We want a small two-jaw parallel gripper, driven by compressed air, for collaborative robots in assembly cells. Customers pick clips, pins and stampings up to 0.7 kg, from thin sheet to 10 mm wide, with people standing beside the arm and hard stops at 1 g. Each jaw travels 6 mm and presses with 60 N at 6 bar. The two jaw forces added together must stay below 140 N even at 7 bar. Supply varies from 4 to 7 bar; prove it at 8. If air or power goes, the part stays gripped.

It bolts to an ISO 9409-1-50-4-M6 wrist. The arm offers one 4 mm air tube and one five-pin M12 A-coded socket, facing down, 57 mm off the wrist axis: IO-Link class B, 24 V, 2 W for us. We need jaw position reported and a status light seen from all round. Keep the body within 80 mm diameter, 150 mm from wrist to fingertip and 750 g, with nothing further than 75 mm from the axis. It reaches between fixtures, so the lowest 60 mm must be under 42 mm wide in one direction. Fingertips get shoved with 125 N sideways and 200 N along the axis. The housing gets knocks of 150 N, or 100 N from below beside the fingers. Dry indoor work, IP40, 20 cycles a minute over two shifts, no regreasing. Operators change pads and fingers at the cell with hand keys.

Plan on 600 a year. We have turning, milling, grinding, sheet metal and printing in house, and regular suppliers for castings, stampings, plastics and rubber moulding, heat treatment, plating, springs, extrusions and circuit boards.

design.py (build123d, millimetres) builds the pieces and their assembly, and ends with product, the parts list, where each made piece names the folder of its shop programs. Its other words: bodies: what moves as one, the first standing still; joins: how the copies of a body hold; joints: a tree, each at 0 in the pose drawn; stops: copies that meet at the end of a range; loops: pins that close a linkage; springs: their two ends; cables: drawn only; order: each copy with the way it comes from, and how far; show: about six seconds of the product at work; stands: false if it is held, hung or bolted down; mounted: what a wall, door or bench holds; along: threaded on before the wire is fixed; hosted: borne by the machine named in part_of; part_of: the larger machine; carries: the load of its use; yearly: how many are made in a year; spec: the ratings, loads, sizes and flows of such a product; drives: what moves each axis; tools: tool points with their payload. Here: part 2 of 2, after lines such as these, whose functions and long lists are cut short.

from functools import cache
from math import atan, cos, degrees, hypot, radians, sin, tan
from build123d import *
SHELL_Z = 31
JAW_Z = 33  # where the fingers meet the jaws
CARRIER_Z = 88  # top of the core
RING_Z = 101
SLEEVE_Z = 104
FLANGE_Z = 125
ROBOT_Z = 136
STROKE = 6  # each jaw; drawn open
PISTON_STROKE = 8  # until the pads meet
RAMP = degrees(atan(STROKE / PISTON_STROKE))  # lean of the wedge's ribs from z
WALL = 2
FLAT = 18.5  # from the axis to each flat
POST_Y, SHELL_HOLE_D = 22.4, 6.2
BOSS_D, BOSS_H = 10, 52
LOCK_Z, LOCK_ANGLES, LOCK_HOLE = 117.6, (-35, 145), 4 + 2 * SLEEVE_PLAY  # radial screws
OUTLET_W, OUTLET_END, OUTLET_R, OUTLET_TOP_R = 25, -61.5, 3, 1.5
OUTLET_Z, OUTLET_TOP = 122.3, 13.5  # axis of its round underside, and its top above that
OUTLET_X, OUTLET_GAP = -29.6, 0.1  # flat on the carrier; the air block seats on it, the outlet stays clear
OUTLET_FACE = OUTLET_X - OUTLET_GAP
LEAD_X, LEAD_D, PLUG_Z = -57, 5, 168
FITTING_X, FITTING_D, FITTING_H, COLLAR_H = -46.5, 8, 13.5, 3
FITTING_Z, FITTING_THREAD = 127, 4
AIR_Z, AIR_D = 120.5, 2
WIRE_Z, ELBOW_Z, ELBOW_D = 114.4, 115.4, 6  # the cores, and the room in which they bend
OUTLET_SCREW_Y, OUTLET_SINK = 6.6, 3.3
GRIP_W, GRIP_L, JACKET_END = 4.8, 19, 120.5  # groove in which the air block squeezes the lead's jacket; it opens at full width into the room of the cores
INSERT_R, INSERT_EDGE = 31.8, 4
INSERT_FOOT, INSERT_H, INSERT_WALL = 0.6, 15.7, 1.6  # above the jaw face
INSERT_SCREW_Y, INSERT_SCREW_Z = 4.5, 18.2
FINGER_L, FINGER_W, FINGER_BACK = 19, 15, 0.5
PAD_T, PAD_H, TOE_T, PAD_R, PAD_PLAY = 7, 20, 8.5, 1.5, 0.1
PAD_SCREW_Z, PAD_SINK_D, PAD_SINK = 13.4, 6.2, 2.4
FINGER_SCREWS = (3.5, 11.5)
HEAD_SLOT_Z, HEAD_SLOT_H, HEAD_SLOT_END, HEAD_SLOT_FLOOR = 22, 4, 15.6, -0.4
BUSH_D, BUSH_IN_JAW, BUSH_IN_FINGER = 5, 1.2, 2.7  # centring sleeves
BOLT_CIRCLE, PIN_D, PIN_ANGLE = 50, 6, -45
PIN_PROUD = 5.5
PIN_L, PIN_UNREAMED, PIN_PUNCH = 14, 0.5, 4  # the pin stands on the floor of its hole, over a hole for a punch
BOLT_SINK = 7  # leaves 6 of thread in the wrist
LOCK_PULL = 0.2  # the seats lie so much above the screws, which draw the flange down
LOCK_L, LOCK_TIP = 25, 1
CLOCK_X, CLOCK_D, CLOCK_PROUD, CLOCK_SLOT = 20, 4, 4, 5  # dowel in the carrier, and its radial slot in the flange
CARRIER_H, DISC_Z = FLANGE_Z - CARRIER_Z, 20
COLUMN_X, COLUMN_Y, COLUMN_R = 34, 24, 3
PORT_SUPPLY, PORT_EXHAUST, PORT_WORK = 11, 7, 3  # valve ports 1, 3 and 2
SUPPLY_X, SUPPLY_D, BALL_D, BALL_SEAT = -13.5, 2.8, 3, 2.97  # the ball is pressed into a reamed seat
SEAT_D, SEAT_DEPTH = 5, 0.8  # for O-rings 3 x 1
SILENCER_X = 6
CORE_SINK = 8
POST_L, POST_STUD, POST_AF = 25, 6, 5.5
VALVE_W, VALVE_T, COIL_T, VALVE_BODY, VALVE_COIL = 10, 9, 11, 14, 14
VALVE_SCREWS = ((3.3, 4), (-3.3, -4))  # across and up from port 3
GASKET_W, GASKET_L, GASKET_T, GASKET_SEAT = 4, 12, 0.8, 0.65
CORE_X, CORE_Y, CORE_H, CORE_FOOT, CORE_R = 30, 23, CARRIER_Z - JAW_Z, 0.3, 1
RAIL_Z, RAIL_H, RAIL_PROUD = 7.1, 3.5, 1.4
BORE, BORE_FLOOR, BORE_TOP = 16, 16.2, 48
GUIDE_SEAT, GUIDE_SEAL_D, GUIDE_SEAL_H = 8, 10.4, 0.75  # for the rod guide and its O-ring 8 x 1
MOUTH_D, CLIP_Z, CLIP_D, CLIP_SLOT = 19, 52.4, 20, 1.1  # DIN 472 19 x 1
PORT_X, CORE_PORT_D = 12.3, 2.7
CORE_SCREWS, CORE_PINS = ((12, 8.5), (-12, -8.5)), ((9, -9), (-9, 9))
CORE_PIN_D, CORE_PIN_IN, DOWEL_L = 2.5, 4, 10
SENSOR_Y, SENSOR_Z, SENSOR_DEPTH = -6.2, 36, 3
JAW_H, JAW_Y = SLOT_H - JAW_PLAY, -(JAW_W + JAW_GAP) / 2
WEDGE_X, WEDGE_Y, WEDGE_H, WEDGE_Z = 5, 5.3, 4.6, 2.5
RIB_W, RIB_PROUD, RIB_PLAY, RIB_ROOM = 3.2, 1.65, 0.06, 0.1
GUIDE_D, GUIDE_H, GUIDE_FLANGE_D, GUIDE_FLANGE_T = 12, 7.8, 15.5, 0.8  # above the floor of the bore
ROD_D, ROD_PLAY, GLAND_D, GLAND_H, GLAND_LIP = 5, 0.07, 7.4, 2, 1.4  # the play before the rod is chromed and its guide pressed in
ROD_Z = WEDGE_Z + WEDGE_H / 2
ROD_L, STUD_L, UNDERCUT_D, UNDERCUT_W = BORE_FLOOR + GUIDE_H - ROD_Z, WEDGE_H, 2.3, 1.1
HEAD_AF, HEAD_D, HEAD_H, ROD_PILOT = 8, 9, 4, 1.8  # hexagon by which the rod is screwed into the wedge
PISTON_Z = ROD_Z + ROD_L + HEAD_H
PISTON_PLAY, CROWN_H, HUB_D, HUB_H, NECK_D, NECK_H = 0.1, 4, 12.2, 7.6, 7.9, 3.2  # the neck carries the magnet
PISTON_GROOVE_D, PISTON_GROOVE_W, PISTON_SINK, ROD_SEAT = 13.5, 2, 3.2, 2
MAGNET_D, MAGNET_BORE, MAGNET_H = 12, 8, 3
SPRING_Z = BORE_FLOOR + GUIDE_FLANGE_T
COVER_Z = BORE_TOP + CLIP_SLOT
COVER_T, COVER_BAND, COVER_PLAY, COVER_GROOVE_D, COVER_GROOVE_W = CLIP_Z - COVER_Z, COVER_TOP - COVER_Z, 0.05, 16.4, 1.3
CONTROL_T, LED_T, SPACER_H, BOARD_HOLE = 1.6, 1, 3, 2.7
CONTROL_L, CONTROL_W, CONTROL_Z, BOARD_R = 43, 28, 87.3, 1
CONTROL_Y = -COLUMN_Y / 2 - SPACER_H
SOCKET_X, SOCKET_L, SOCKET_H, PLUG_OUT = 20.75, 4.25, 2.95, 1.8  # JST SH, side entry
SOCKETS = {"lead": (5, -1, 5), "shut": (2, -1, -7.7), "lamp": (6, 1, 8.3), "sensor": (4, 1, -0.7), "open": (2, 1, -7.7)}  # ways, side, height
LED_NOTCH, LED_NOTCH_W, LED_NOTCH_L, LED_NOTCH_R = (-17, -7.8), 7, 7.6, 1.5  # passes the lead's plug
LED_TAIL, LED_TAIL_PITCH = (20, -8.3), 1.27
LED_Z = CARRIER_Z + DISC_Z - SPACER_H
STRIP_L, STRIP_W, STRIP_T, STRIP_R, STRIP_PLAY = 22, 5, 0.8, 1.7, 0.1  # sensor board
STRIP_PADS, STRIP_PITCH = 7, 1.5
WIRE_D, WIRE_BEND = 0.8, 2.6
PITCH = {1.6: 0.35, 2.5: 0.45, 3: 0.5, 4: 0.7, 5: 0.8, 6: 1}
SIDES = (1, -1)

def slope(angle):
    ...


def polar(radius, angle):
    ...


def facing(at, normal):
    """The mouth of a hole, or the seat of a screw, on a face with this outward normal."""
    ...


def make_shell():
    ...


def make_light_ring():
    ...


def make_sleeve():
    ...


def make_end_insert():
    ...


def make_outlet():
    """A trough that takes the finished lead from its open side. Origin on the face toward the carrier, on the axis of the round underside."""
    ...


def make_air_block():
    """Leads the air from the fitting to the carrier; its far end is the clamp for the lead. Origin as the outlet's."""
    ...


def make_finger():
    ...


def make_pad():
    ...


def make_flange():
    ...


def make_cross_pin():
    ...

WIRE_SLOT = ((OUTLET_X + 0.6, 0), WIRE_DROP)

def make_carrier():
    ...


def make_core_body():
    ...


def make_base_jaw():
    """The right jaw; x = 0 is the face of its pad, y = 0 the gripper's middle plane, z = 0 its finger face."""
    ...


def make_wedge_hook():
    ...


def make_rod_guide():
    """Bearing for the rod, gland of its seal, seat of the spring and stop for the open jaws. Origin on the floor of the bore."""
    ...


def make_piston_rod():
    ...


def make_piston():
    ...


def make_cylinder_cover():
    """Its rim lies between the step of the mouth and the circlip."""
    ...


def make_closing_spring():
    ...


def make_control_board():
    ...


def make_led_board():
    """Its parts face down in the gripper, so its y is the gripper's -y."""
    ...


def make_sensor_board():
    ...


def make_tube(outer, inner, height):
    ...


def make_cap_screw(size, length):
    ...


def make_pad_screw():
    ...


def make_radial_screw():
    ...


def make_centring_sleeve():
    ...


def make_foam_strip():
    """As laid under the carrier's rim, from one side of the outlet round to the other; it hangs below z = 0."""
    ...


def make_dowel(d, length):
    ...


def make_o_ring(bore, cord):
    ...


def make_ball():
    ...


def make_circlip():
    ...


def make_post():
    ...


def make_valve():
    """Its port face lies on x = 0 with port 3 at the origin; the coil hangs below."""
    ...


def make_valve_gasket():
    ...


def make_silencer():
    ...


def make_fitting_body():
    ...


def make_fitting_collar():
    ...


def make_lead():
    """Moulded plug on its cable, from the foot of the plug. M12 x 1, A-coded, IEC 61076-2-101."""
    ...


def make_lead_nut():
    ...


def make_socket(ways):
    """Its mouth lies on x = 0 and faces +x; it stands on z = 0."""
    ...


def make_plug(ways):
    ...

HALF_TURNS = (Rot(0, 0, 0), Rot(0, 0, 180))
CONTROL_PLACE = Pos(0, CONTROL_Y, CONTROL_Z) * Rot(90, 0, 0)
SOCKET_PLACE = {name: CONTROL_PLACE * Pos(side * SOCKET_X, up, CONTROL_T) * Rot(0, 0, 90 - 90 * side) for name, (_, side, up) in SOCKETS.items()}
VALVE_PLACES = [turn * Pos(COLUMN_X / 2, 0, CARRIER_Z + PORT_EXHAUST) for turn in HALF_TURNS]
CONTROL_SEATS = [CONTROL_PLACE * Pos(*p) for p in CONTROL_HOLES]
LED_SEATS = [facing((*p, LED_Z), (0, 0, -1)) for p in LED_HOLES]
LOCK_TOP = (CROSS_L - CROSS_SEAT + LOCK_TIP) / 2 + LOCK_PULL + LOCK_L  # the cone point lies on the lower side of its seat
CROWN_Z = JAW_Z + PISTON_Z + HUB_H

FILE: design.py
def wire(colour, corners):
    """One core along straight runs, with a bend of WIRE_BEND at each corner."""
    corners = [Vector(*c) for c in corners]
    ways = [(b - a).normalized() for a, b in zip(corners, corners[1:])]
    points = [(corners[0], ways[0])]
    for corner, before, after in zip(corners[1:], ways, ways[1:]):
        half = before.get_angle(after) / 2
        back, rise = WIRE_BEND * slope(half), WIRE_BEND / cos(radians(half)) - WIRE_BEND
        points += [(corner - before * back, before), (corner + (after - before).normalized() * rise, (before + after).normalized()), (corner + after * back, after)]
    points.append((corners[-1], ways[-1]))
    return {"d": WIRE_D, "finish": f"{colour} plastic", "through": [["frame", [round(v, 2) for v in p], [round(v, 3) for v in w]] for p, w in points]}


def harness(name, colours, run):
    """The cores of one lead: run(k, z) gives the corners of core k, which ends in its plug at height z."""
    ways, side, up = SOCKETS[name]
    y, mouth = CONTROL_Y - CONTROL_T - 1.7, SOCKET_X + PLUG_OUT
    cores = [(colour, side * (n - (ways - 1) / 2)) for n, colour in enumerate(colours) if colour]
    return [wire(colour, [*run(k, z := CONTROL_Z + up + k), (side * (mouth + 3.6), y, z), (side * mouth, y, z)]) for colour, k in cores]


def lead_run(k, z):
    x, y = LED_NOTCH[0] - 1.8, LED_NOTCH[1] + 0.9 * k
    return [(LEAD_X, 0.8 * k, JACKET_END), (LEAD_X, 0.8 * k, WIRE_Z), (WIRE_SLOT[0][0] + 0.3 * k, 0.8 * k, WIRE_Z), (x, y, WIRE_Z), (x, y, z), (-26, -11.5, z)]


def lamp_run(k, z):
    x, y = LED_TAIL[0], LED_TAIL[1] - LED_TAIL_PITCH * k
    return [(x, y, LED_Z - LED_T), (x, y, z), (26, -11.5, z)]


def sensor_run(k, z):
    pad, y = JAW_Z + SENSOR_Z + STRIP_PADS + STRIP_PITCH * k, -8.3 + 0.85 * k
    return [(CORE_X / 2 - SENSOR_DEPTH + STRIP_T, SENSOR_Y, pad), (24, y, pad), (24, y, z)]


def valve_run(side):
    x, foot = side * (COLUMN_X + COIL_T) / 2, CARRIER_Z + PORT_EXHAUST - VALVE_BODY / 2 - VALVE_COIL
    return lambda k, z: [(x + k, 0, foot), (x + k, 0, foot - 3.5), (side * 26, -9 + k, foot - 3.5), (side * 26, -9 + k, z)]


if __name__ == "__main__":
    insert, finger, pad, jaw = make_end_insert(), make_finger(), make_pad(), make_base_jaw()
    port_seal, spacer, board_screw = make_o_ring(3, 1), make_tube(5, BOARD_HOLE, SPACER_H), make_cap_screw(2.5, 8)
    assembly = Compound(children=[
        Pos(0, 0, FLANGE_Z) * make_flange(),  # Flange-1
        Pos(*polar(BOLT_CIRCLE / 2, PIN_ANGLE), ROBOT_Z + PIN_PROUD - PIN_L) * make_dowel(PIN_D, PIN_L),  # Locating pin-1
        *[facing((0, s * BOLT_CIRCLE / 2, FLANGE_Z + BOLT_SINK), (0, 0, -1)) * make_cap_screw(6, 10) for s in SIDES],  # Flange screw
        facing((0, 0, LOCK_Z + LOCK_PULL), (*polar(1, LOCK_ANGLES[0]), 0)) * make_cross_pin(),  # Cross pin-1
        *[facing((*polar(LOCK_TOP, a), LOCK_Z), (*polar(1, a), 0)) * make_radial_screw() for a in LOCK_ANGLES],  # Radial screw
        Pos(0, 0, CARRIER_Z) * make_carrier(),  # Carrier-1
        Pos(CLOCK_X, 0, FLANGE_Z + CLOCK_PROUD - DOWEL_L) * make_dowel(CLOCK_D, DOWEL_L),  # Flange dowel-1
        Pos(SUPPLY_X, 0, FLANGE_Z - 0.6 * BALL_D) * make_ball(),  # Plug ball-1
        *[Pos(*p, CARRIER_Z - CORE_PIN_IN) * make_dowel(CORE_PIN_D, DOWEL_L) for p in CORE_PINS],  # Core dowel
        *[Pos(*p, FLANGE_Z - CORE_SINK) * make_cap_screw(4, 35) for p in CORE_SCREWS],  # Core screw
        *[Pos(s * PORT_X, 0, CARRIER_Z + SEAT_DEPTH / 2) * port_seal for s in SIDES],  # Port seal
        facing((OUTLET_X - SEAT_DEPTH / 2, 0, AIR_Z), (1, 0, 0)) * port_seal,  # Port seal-3
        *[place * make_valve() for place in VALVE_PLACES],  # Valve
        *[place * Pos((GASKET_SEAT - GASKET_T) / 2, 0, 0) * make_valve_gasket() for place in VALVE_PLACES],  # Valve gasket
        *[place * facing((VALVE_T, y, z), (1, 0, 0)) * make_cap_screw(1.6, 12) for place in VALVE_PLACES for y, z in VALVE_SCREWS],  # Valve screw
        facing((SILENCER_X, COLUMN_Y / 2, CARRIER_Z + PORT_EXHAUST), (0, 1, 0)) * make_silencer(),  # Silencer-1
        CONTROL_PLACE * make_control_board(),  # Control board-1
        Pos(0, 0, LED_Z) * Rot(180, 0, 0) * make_led_board(),  # LED board-1
        *[seat * Pos(0, 0, -SPACER_H) * spacer for seat in CONTROL_SEATS + LED_SEATS],  # Spacer
        *[seat * Pos(0, 0, t) * board_screw for seats, t in ((CONTROL_SEATS, CONTROL_T), (LED_SEATS, LED_T)) for seat in seats],  # Board screw
        SOCKET_PLACE["lead"] * make_socket(5),  # Lead socket-1
        SOCKET_PLACE["lead"] * make_plug(5),  # Lead plug-1
        SOCKET_PLACE["lamp"] * make_socket(6),  # Lamp socket-1
        SOCKET_PLACE["lamp"] * make_plug(6),  # Lamp plug-1
        SOCKET_PLACE["sensor"] * make_socket(4),  # Signal socket-1
        SOCKET_PLACE["sensor"] * make_plug(4),  # Signal plug-1
        *[SOCKET_PLACE[name] * make_socket(2) for name in ("open", "shut")],  # Valve socket
        *[SOCKET_PLACE[name] * make_plug(2) for name in ("open", "shut")],  # Valve plug
        *[facing((0, s * POST_Y, CARRIER_Z + DISC_Z), (0, 0, -1)) * make_post() for s in SIDES],  # Post
        Pos(0, 0, CARRIER_Z + DISC_Z) * make_foam_strip(),  # Foam strip-1
        Pos(OUTLET_FACE, 0, OUTLET_Z) * make_outlet(),  # Outlet-1
        Pos(OUTLET_X, 0, OUTLET_Z) * make_air_block(),  # Air block-1
        *[facing((OUTLET_END + OUTLET_SINK, s * OUTLET_SCREW_Y, AIR_Z), (-1, 0, 0)) * make_cap_screw(3, 35) for s in SIDES],  # Outlet screw
        Pos(FITTING_X, 0, FITTING_Z) * make_fitting_body(),  # Air fitting-1
        Pos(FITTING_X, 0, FITTING_Z + SEAT_DEPTH / 2) * make_o_ring(5, 1),  # Fitting seal-1
        Pos(FITTING_X, 0, FITTING_Z + FITTING_H) * make_fitting_collar(),  # Air fitting collar-1
        Pos(LEAD_X, 0, PLUG_Z) * make_lead(),  # Lead-1
        Pos(LEAD_X, 0, PLUG_Z) * make_lead_nut(),  # Lead nut-1
        Pos(0, 0, JAW_Z) * make_core_body(),  # Core body-1
        Pos(0, 0, JAW_Z + BORE_FLOOR) * make_rod_guide(),  # Rod guide-1
        Pos(0, 0, JAW_Z + BORE_FLOOR - GUIDE_SEAL_H / 2) * make_o_ring(8, 1),  # Guide seal-1
        Pos(0, 0, JAW_Z + BORE_FLOOR + GUIDE_H - GLAND_LIP - GLAND_H / 2) * make_o_ring(5, 1.5),  # Rod seal-1
        Pos(0, 0, JAW_Z + SPRING_Z) * make_closing_spring(),  # Closing spring-1
        Pos(0, 0, JAW_Z + COVER_Z) * make_cylinder_cover(),  # Cylinder cover-1
        Pos(0, 0, JAW_Z + COVER_Z + COVER_BAND / 2) * make_o_ring(16, 1),  # Cover seal-1
        Pos(0, 0, JAW_Z + CLIP_Z) * make_circlip(),  # Circlip-1
        Plane.YZ.location * Pos(SENSOR_Y, JAW_Z + SENSOR_Z, CORE_X / 2 - SENSOR_DEPTH) * make_sensor_board(),  # Sensor board-1
        *[turn * Pos(0, 0, JAW_Z) * insert for turn in HALF_TURNS],  # End insert
        *[turn * facing((CORE_X / 2 + INSERT_WALL, s * INSERT_SCREW_Y, JAW_Z + INSERT_SCREW_Z), (1, 0, 0)) * make_cap_screw(2.5, 6) for turn in HALF_TURNS for s in SIDES],  # Insert screw
        Pos(0, 0, JAW_Z + PISTON_Z) * make_piston(),  # Piston-1
        Pos(0, 0, CROWN_Z + CROWN_H / 2) * make_o_ring(13, 1.5),  # Piston seal-1
        Pos(0, 0, JAW_Z + PISTON_Z + NECK_H - MAGNET_H) * make_tube(MAGNET_D, MAGNET_BORE, MAGNET_H),  # Magnet-1
        Pos(0, 0, CROWN_Z + CROWN_H - PISTON_SINK) * make_cap_screw(3, 12),  # Piston screw-1
        Pos(0, 0, JAW_Z + ROD_Z) * make_piston_rod(),  # Piston rod-1
        Pos(0, 0, JAW_Z + WEDGE_Z) * make_wedge_hook(),  # Wedge hook-1
        *[turn * Pos(STROKE, 0, JAW_Z) * jaw for turn in HALF_TURNS],  # Base jaw
        *[turn * Pos(STROKE, 0, 0) * finger for turn in HALF_TURNS],  # Finger
        *[turn * Pos(STROKE, 0, 0) * pad for turn in HALF_TURNS],  # Pad
        *[turn * facing((STROKE + PAD_SINK, 0, PAD_SCREW_Z), (-1, 0, 0)) * make_pad_screw() for turn in HALF_TURNS],  # Pad screw
        *[turn * Pos(STROKE + x, JAW_Y, JAW_Z - BUSH_IN_FINGER) * make_centring_sleeve() for turn in HALF_TURNS for x in FINGER_SCREWS],  # Centring sleeve
        *[turn * facing((STROKE + x, JAW_Y, HEAD_SLOT_Z + HEAD_SLOT_H), (0, 0, -1)) * make_cap_screw(3, 12) for turn in HALF_TURNS for x in FINGER_SCREWS],  # Finger screw
        Pos(0, 0, SLEEVE_Z) * make_sleeve(),  # Sleeve-1
        Pos(0, 0, RING_Z) * make_light_ring(),  # Light ring-1
        Pos(0, 0, SHELL_Z) * make_shell(),  # Shell-1
        *[facing((0, s * POST_Y, SHELL_Z + BOSS_H - WALL), (0, 0, -1)) * make_cap_screw(3, 6) for s in SIDES],  # Shell screw
    ])


def copies(name, *numbers):
    return [f"{name}-{n}" for n in numbers]


def made(folder, material, finish, **more):
    return {"folder": folder, "material": material, "finish": finish, **more}


def bought(name, material, finish, grams, **more):
    return {"bought": name, "material": material, "finish": finish, "grams": grams, **more}


def thread(size, start, end, male=True):
    return {"male": male, "d": size, "pitch": PITCH[size], "from": [0, 0, start], "to": [0, 0, end]}


def put(names, way=None, travel=None):
    step = {"put": [names] if isinstance(names, str) else names}
    return {**step, "from": list(way), "travel": travel} if way else step


ABOVE, BELOW, RIGHT, LEFT, FRONT, BACK = (0, 0, 1), (0, 0, -1), (1, 0, 0), (-1, 0, 0), (0, -1, 0), (0, 1, 0)
VALVE = "pneumatic solenoid valve 3/2, 10 mm, flange mount with gasket, closed at rest, 24 V DC 0.35 W, 8 bar"
FITTING = "push-in pneumatic fitting M5, 4 mm tube, straight, round body with hexagon socket, 10 bar"
LEAD = "moulded cable plug M12 A, 5 pins, straight, on 5 mm PUR cable with 0.08 mm2 cores, 60 V, 1 A"


def jaw_steps(n, open_side, inward):
    """A jaw with its finger and pad, built up while both screw rows can be reached."""
    pair = 2 * n - 1, 2 * n
    return [{"group": f"finger {n}", "steps": [put(f"Finger-{n}"), put(copies("Finger screw", *pair), open_side, 10)]},
            {"group": f"jaw {n}", "steps": [put(f"Base jaw-{n}"), put(copies("Centring sleeve", *pair), BELOW, 10), put(f"@finger {n}", BELOW, 15),
                                            put(f"Pad-{n}", inward, 12), put(f"Pad screw-{n}", inward, 16)]}]


def valve_port(side, z):
    return side * (COLUMN_X / 2 - 0.5), 0, CARRIER_Z + z


def air_way(start, end):
    return {"of": "air", "bar": 6, "in": list(start), "out": list(end), "bore": 1}


product = {
    "name": "Pneumatic parallel gripper for collaborative robots",
    "yearly": 600,
    "part_of": "collaborative robot arm",
    "stands": False,
    "mounted": ["Flange-1", *copies("Flange screw", 1, 2)],
    "pieces": {
        "Shell": made("shell", "PC-ABS", "white plastic"),
        "Light ring": made("light_ring", "PC", "#2596ff plastic"),
        "Sleeve": made("sleeve", "PC-ABS", "white plastic"),
        "Outlet": made("outlet", "aluminium 6061-T6", "black anodised aluminium"),
        "Air block": made("air_block", "aluminium 6061-T6", "black anodised aluminium"),
        "End insert": made("end_insert", "PC-ABS", "#303234 plastic"),
        "Finger": made("finger", "aluminium 7075-T6", "anodised aluminium"),
        "Pad": made("pad", "TPU", "#2b2c2e plastic"),
        "Flange": made("flange", "aluminium 6061-T6", "anodised aluminium"),
        "Cross pin": made("cross_pin", "alloy steel 42CrMo4", "zinc steel"),
        "Carrier": made("carrier", "aluminium 6061-T6", "anodised aluminium"),
        "Core body": made("core_body", "aluminium 7075-T6", "black anodised aluminium"),
        "Base jaw": made("base_jaw", "case-hardening steel 16MnCr5", "ground steel"),
        "Wedge hook": made("wedge_hook", "case-hardening steel 16MnCr5", "ground steel", threads=[thread(3, WEDGE_H / 2, -WEDGE_H / 2, male=False)]),
        "Piston rod": made("piston_rod", "alloy steel 42CrMo4", "chrome", threads=[thread(3, -UNDERCUT_W, -STUD_L)]),
        "Rod guide": made("rod_guide", "phosphor bronze", "bronze"),
        "Piston": made("piston", "brass C360", "brass"),
        "Cylinder cover": made("cylinder_cover", "aluminium 6061-T6", "anodised aluminium"),
        "Closing spring": made("closing_spring", "spring steel", "spring steel"),
        "Control board": made("control_board", "FR4", "green plastic"),
        "LED board": made("led_board", "FR4", "white plastic"),
        "Sensor board": made("sensor_board", "FR4", "green plastic"),
        # Finger, pad, radial, insert and shell screws carry a medium-strength locking patch; those on plastics take 0.2 N m only.
        "Flange screw": {"bought": "ISO4762 M6x10", "finish": "zinc steel", "hosted": True},
        "Core screw": {"bought": "ISO4762 M4x35", "finish": "zinc steel"},
        "Outlet screw": {"bought": "ISO4762 M3x35", "finish": "zinc steel"},
        "Finger screw": {"bought": "ISO4762 M3x12", "finish": "zinc steel"},
        "Piston screw": {"bought": "ISO4762 M3x12", "finish": "zinc steel"},
        "Shell screw": {"bought": "ISO4762 M3x6", "finish": "zinc steel"},
        "Board screw": {"bought": "ISO4762 M2.5x8", "finish": "zinc steel"},
        "Insert screw": {"bought": "ISO4762 M2.5x6", "finish": "zinc steel"},
        "Valve screw": {"bought": "ISO4762 M1.6x12", "finish": "zinc steel"},
        "Pad screw": {"bought": "ISO7380 M3x8", "finish": "zinc steel"},
        "Radial screw": bought("set screw with cone point ISO 4027 M4 x 25, socket 2", "steel", "zinc steel", 2, threads=[thread(4, 0, 1.5 - LOCK_L)]),
        "Locating pin": bought("hardened dowel pin 6 m6 x 14, steel, ISO 8734", "hardened steel, 60 HRC", "ground steel", 3.1),
        "Flange dowel": bought("hardened dowel pin 4 m6 x 10, steel, ISO 8734", "hardened steel, 60 HRC", "ground steel", 0.99),
        "Core dowel": bought("hardened dowel pin 2.5 m6 x 10, steel, ISO 8734", "hardened steel, 60 HRC", "ground steel", 0.39),
        "Centring sleeve": bought("centring sleeve 5 h7 x 3.9 for M3, steel", "steel", "ground steel", 0.35),
        "Plug ball": {"bought": "BALL 3"},
        "Port seal": {"bought": "ORING 3x1", "material": "rubber NBR"},
        "Fitting seal": {"bought": "ORING 5x1", "material": "rubber NBR"},
        "Rod seal": {"bought": "ORING 5x1.5", "material": "rubber NBR"},
        "Piston seal": {"bought": "ORING 13x1.5", "material": "rubber NBR"},
        "Guide seal": {"bought": "ORING 8x1", "material": "rubber NBR"},
        "Cover seal": {"bought": "ORING 16x1", "material": "rubber NBR"},
        "Foam strip": bought("self-adhesive cellular EPDM foam tape 3 x 2, 165 long", "foam", "black foam", 0.15),
        "Circlip": bought("bore circlip DIN 472 19 x 1, groove 20 x 1.1", "spring steel", "blackened spring steel", 0.8, flexible=True),
        "Magnet": bought("ring magnet 12 x 8 x 3, magnetised along, neodymium", "neodymium magnet", "nickel", 1.4),
        "Post": bought("male-female hexagon standoff M3 x 25 + 6, 5.5 across flats, brass", "brass", "brass", 5.57,
                       threads=[thread(3, -0.75, -POST_STUD), thread(3, POST_L, POST_L - POST_STUD, male=False)]),
        "Spacer": bought("round spacer M2.5 x 3, bore 2.7, outside 5, nylon", "pa6", "natural white nylon", 0.048),
        "Valve": bought(VALVE, "PBT-GF30", "dark grey plastic", 10),
        "Valve gasket": bought(VALVE, "rubber NBR", "black rubber", 0.05),
        "Silencer": bought("pneumatic silencer M5, sintered bronze", "brass", "brass", 2, threads=[thread(5, 0, -FITTING_THREAD)]),
        "Air fitting": bought(FITTING, "brass", "nickel", 3.5, threads=[thread(5, 0, -FITTING_THREAD)]),
        "Air fitting collar": bought(FITTING, "pom", "#1f62c0 plastic", 0.14),
        "Lead": bought(LEAD, "TPU", "black plastic", 9),
        "Lead nut": bought(LEAD, "brass", "nickel", 6, hosted=True, threads=[{"male": True, "d": 12, "pitch": 1, "from": [0, 0, 38.2], "to": [0, 0, 32.4]}]),
        "Lead socket": bought("board socket JST SH SM05B, 5 pins, keyed, 50 V, 1 A", "PA6", "ivory plastic", 0.1),
        "Lamp socket": bought("board socket JST SH SM06B, 6 pins, keyed, 50 V, 1 A", "PA6", "ivory plastic", 0.12),
        "Signal socket": bought("board socket JST SH SM04B, 4 pins, keyed, 50 V, 1 A", "PA6", "ivory plastic", 0.08),
        "Valve socket": bought("board socket JST SH SM02B, 2 pins, keyed, 50 V, 1 A", "PA6", "ivory plastic", 0.06),
        "Lead plug": bought("crimp plug JST SHR-05V, 5 pins, keyed, 50 V, 1 A", "PBT", "white plastic", 0.07),
        "Lamp plug": bought("crimp plug JST SHR-06V, 6 pins, keyed, 50 V, 1 A", "PBT", "white plastic", 0.08),
        "Signal plug": bought("crimp plug JST SHR-04V, 4 pins, keyed, 50 V, 1 A", "PBT", "white plastic", 0.06),
        "Valve plug": bought("crimp plug JST SHR-02V, 2 pins, keyed, 50 V, 1 A", "PBT", "white plastic", 0.04),
    },
    "bodies": {
        "frame": ["Flange-1"],
        "piston": ["Piston-1", "Piston seal-1", "Magnet-1", "Piston screw-1", "Piston rod-1", "Wedge hook-1"],
        **{body: [f"Base jaw-{n}", f"Finger-{n}", f"Pad-{n}", f"Pad screw-{n}", *copies("Centring sleeve", 2 * n - 1, 2 * n), *copies("Finger screw", 2 * n - 1, 2 * n)]
           for n, body in ((1, "right jaw"), (2, "left jaw"))},
    },
    "joins": [
        *[[name, "Flange-1", "press"] for name in ("Locating pin-1", "Cross pin-1")],
        ["Rod guide-1", "Core body-1", "press"],
        *[[name, "Carrier-1", "press"] for name in ("Flange dowel-1", "Core dowel-1", "Core dowel-2", "Plug ball-1")],
        ["Lead-1", "Outlet-1", "clamp"],  # strain relief: the two screws draw the outlet's groove onto the air block, and the jacket between them keeps 90% of its section
        ["Foam strip-1", "Carrier-1", "glue"],  # it presses the light ring down on the shell
        ["Sleeve-1", "Light ring-1", "glue"],  # solvent bonded; they go on and come off as one
        ["Magnet-1", "Piston-1", "glue"],
        ["Piston rod-1", "Piston-1", "glue"],  # anaerobic sealant, which also stops the air at the screw
        ["Piston rod-1", "Wedge hook-1", "glue"],  # threadlocker; the jaws hold the wedge, and a socket turns the rod
        ["Sensor board-1", "Core body-1", "glue"],
        *[[f"{kind} socket-{n}", other, how] for kind, n in (("Lead", 1), ("Lamp", 1), ("Signal", 1), ("Valve", 1), ("Valve", 2))
          for other, how in (("Control board-1", "solder"), (f"{kind} plug-{n}", "press"))],  # the plugs hold by a friction lock and pull out by hand
    ],
    "joints": [
        {"name": "piston", "type": "slide", "on": "frame", "moves": "piston", "at": [0, 0, CROWN_Z], "axis": ABOVE, "range": [0, PISTON_STROKE]},
        {"name": "right jaw", "type": "slide", "on": "frame", "moves": "right jaw", "at": [STROKE, JAW_Y, JAW_Z + RAIL_Z], "axis": LEFT, "range": [0, STROKE]},
        {"name": "left jaw", "type": "slide", "on": "frame", "moves": "left jaw", "at": [-STROKE, -JAW_Y, JAW_Z + RAIL_Z], "axis": RIGHT, "range": [0, STROKE]},
    ],
    "loops": [{"between": [body, "piston"], "type": "slot", "at": [0, -s * (WEDGE_Y + RIB_PROUD) / 2, JAW_Z + WEDGE_Z], "axis": BACK,
               "along": [s * sin(radians(RAMP)), 0, cos(radians(RAMP))]} for s, body in zip(SIDES, ("right jaw", "left jaw"))],
    "stops": [{"joint": "piston", "at": 0, "between": ["Piston rod-1", "Rod guide-1"]}, {"joint": "piston", "at": PISTON_STROKE, "between": ["Pad-1", "Pad-2"]}],
    "springs": [{"copy": "Closing spring-1", "from": ["frame", [0, 0, JAW_Z + SPRING_Z]], "to": ["piston", [0, 0, CROWN_Z]]}],
    # Ramps, cheeks, guides and seals are greased for life with lithium grease NLGI 2 with PTFE, for a friction of 0.1.
    "drives": [{"joint": "piston", "by": ["Core body-1", "Piston-1"], "rated": 109, "peak": 127, "speed": 200}],
    "carries": [{"on": ["Finger-1", "Finger-2"], "newtons": 200}],
    "tools": [{"on": "Pad-1", "at": [STROKE, 0, PAD_H / 2], "payload_kg": 0.7}],
    # Rails, all through the M12 lead (IO-Link class B) and J1 of the control board; each 24 V rail has a 0.25 A fuse, a reverse diode and behind that a surge clamp:
    #   24 V logic, pins 1 and 3, 0.06 A: IO-Link transceiver (pin 4), light ring, regulator.
    #   24 V actuator, pins 2 and 5, 0.03 A: both valves. Only light crosses between this rail and the others.
    #     The cell's stop circuit cuts both its poles; the valves vent and the spring keeps the grip.
    #   3.3 V from the regulator, 0.015 A: controller.
    # Opening valve, J2, two cores. Shutting valve: U5, J3, two cores. Light ring: Q3 to Q5, J4, four cores in six ways.
    # Hall sensors: two analogue inputs, J5, four cores in four ways. Cores are 0.08 mm2 (1 A). No cable moves.
    "cables": [
        *harness("lead", ("brown", "black", "blue", "grey", "white"), lead_run),
        *harness("open", ("red", "black"), valve_run(1)),
        *harness("shut", ("red", "black"), valve_run(-1)),
        *harness("lamp", (None, "white", "red", "green", "blue", None), lamp_run),
        *harness("sensor", ("red", "yellow", "green", "black"), sensor_run),
    ],
    "order": [
        put("Carrier-1"),
        put(["Plug ball-1", "Flange dowel-1"], ABOVE, 15),
        put(copies("Core dowel", 1, 2), BELOW, 15),
        put("Foam strip-1", BELOW, 30),
        put(copies("Spacer", 3, 4, 5, 6), BELOW, 10),
        put("LED board-1", BELOW, 45),
        put(copies("Board screw", 3, 4, 5, 6), BELOW, 15),
        put("Silencer-1", BACK, 25),
        put(["Valve-1", "Valve gasket-1"], RIGHT, 25),
        put(copies("Valve screw", 1, 2), RIGHT, 20),
        put(["Valve-2", "Valve gasket-2"], LEFT, 25),
        put(copies("Valve screw", 3, 4), LEFT, 20),
        put(copies("Spacer", 1, 2), FRONT, 25),
        {"group": "controller", "steps": [put("Control board-1"), put(["Lead socket-1", "Lamp socket-1", "Signal socket-1", *copies("Valve socket", 1, 2)], FRONT, 10)]},
        put("@controller", FRONT, 25),
        put(copies("Board screw", 1, 2), FRONT, 25),
        put(copies("Post", 1, 2), BELOW, 40),
        *jaw_steps(1, FRONT, LEFT),
        *jaw_steps(2, BACK, RIGHT),
        {"group": "slide", "steps": [put("@jaw 1"), put("Wedge hook-1", BACK, 10), put("@jaw 2", BACK, 18)]},
        {"group": "guide", "steps": [put("Rod guide-1"), put("Rod seal-1", ABOVE, 6), put("Guide seal-1", BELOW, 5)]},
        {"group": "piston", "steps": [put("Piston-1"), put("Magnet-1", BELOW, 6), put("Piston seal-1", ABOVE, 6)]},
        {"group": "cover", "steps": [put("Cylinder cover-1"), put("Cover seal-1", BELOW, 5)]},
        {"group": "core", "steps": [
            put("Core body-1"), put("@guide", ABOVE, 45), put("@slide", RIGHT, 45), put("Piston rod-1", ABOVE, 60), put("Closing spring-1", ABOVE, 45),
            put("@piston", ABOVE, 35), put("Piston screw-1", ABOVE, 35), put("@cover", ABOVE, 10), put("Circlip-1", ABOVE, 8), put("Sensor board-1", RIGHT, 10)]},
        put(copies("Port seal", 1, 2), BELOW, 12),
        put("@core", BELOW, 15),
        put(copies("Core screw", 1, 2), ABOVE, 45),
        {"group": "air block", "steps": [put("Air block-1"), put("Port seal-3", RIGHT, 5), put("Fitting seal-1", ABOVE, 12), put(["Air fitting-1", "Air fitting collar-1"], ABOVE, 16)]},
        {"group": "outlet", "steps": [put("Outlet-1"), put(["Lead-1", "Lead nut-1"], RIGHT, 35), put("@air block", RIGHT, 30)]},  # the lead comes finished and tested, and is laid in
        put("@outlet", LEFT, 20),
        put(copies("Outlet screw", 1, 2), LEFT, 42),
        put(["Lead plug-1", "Valve plug-2"], LEFT, 15),
        put(["Lamp plug-1", "Signal plug-1", "Valve plug-1"], RIGHT, 15),
        {"group": "sleeve", "steps": [put("Sleeve-1"), put("Light ring-1", BELOW, 8)]},
        put("@sleeve", BELOW, 140),
        put("End insert-1", RIGHT, 15),
        put(copies("Insert screw", 1, 2), RIGHT, 20),
        put("End insert-2", LEFT, 15),
        put(copies("Insert screw", 3, 4), LEFT, 20),
        put("Shell-1", BELOW, 105),
        put(copies("Shell screw", 1, 2), BELOW, 55),
        {"group": "flange", "steps": [put("Flange-1"), put("Locating pin-1", ABOVE, 14), put("Cross pin-1", (*polar(1, LOCK_ANGLES[0]), 0), 22), put(copies("Flange screw", 1, 2), BELOW, 20)]},
        put("@flange", ABOVE, 30),
        *[put(f"Radial screw-{n + 1}", (*polar(1, a), 0), 30) for n, a in enumerate(LOCK_ANGLES)],
    ],
    "show": [
        {"light": True, "seconds": 0.8},
        {"move": {"piston": PISTON_STROKE}, "seconds": 1.2},
        {"move": {"piston": 0}, "seconds": 1.2},
        {"move": {"piston": PISTON_STROKE / 2}, "seconds": 0.8},
        {"move": {"piston": PISTON_STROKE}, "seconds": 0.8},
        {"move": {"piston": 0}, "seconds": 1.2},
    ],
    "spec": {
        "grams": 680,
        "volts": 24,
        "watts": 2,
        "ip": 40,
        "mates": [["Flange-1", "PCD 50"], ["Lead nut-1", "M12x1"]],
        "work": [{"drive": "piston", "by": "fluid", "out": "right jaw", "travel": STROKE, "newtons": 60, "rated": 109}],
        "loads": [
            {"in": "Core body-1", "bar": 8},
            *[{"on": "Finger-1", "newtons": 125, "way": way, "at": [STROKE + FINGER_L - 5, 0, 1]} for way in (RIGHT, BACK)],  # 4 N m at the jaw
            {"on": "End insert-1", "newtons": 100, "way": ABOVE, "at": [INSERT_R - INSERT_EDGE, 0, JAW_Z + 1]},  # knocks, as the next two
            {"on": "Outlet-1", "newtons": 150, "way": ABOVE, "at": [LEAD_X, 0, OUTLET_Z - OUTLET_W / 2]},
            {"on": "Shell-1", "newtons": 150, "way": BACK, "at": [0, -FLAT, SHELL_Z + 10]},
        ],
        "flows": [
            *[air_way((FITTING_X, 0, FITTING_Z + FITTING_H - 4), valve_port(s, PORT_SUPPLY)) for s in SIDES],
            air_way(valve_port(1, PORT_WORK), (0.4 * BORE, 0, JAW_Z + BORE_TOP - 2)),
            air_way(valve_port(-1, PORT_WORK), (-0.34 * BORE, 0, JAW_Z + PISTON_Z - HEAD_H / 2)),
            *[air_way(valve_port(s, PORT_EXHAUST), (SILENCER_X, COLUMN_Y / 2 + 2, CARRIER_Z + PORT_EXHAUST)) for s in SIDES],
        ],
    },
}
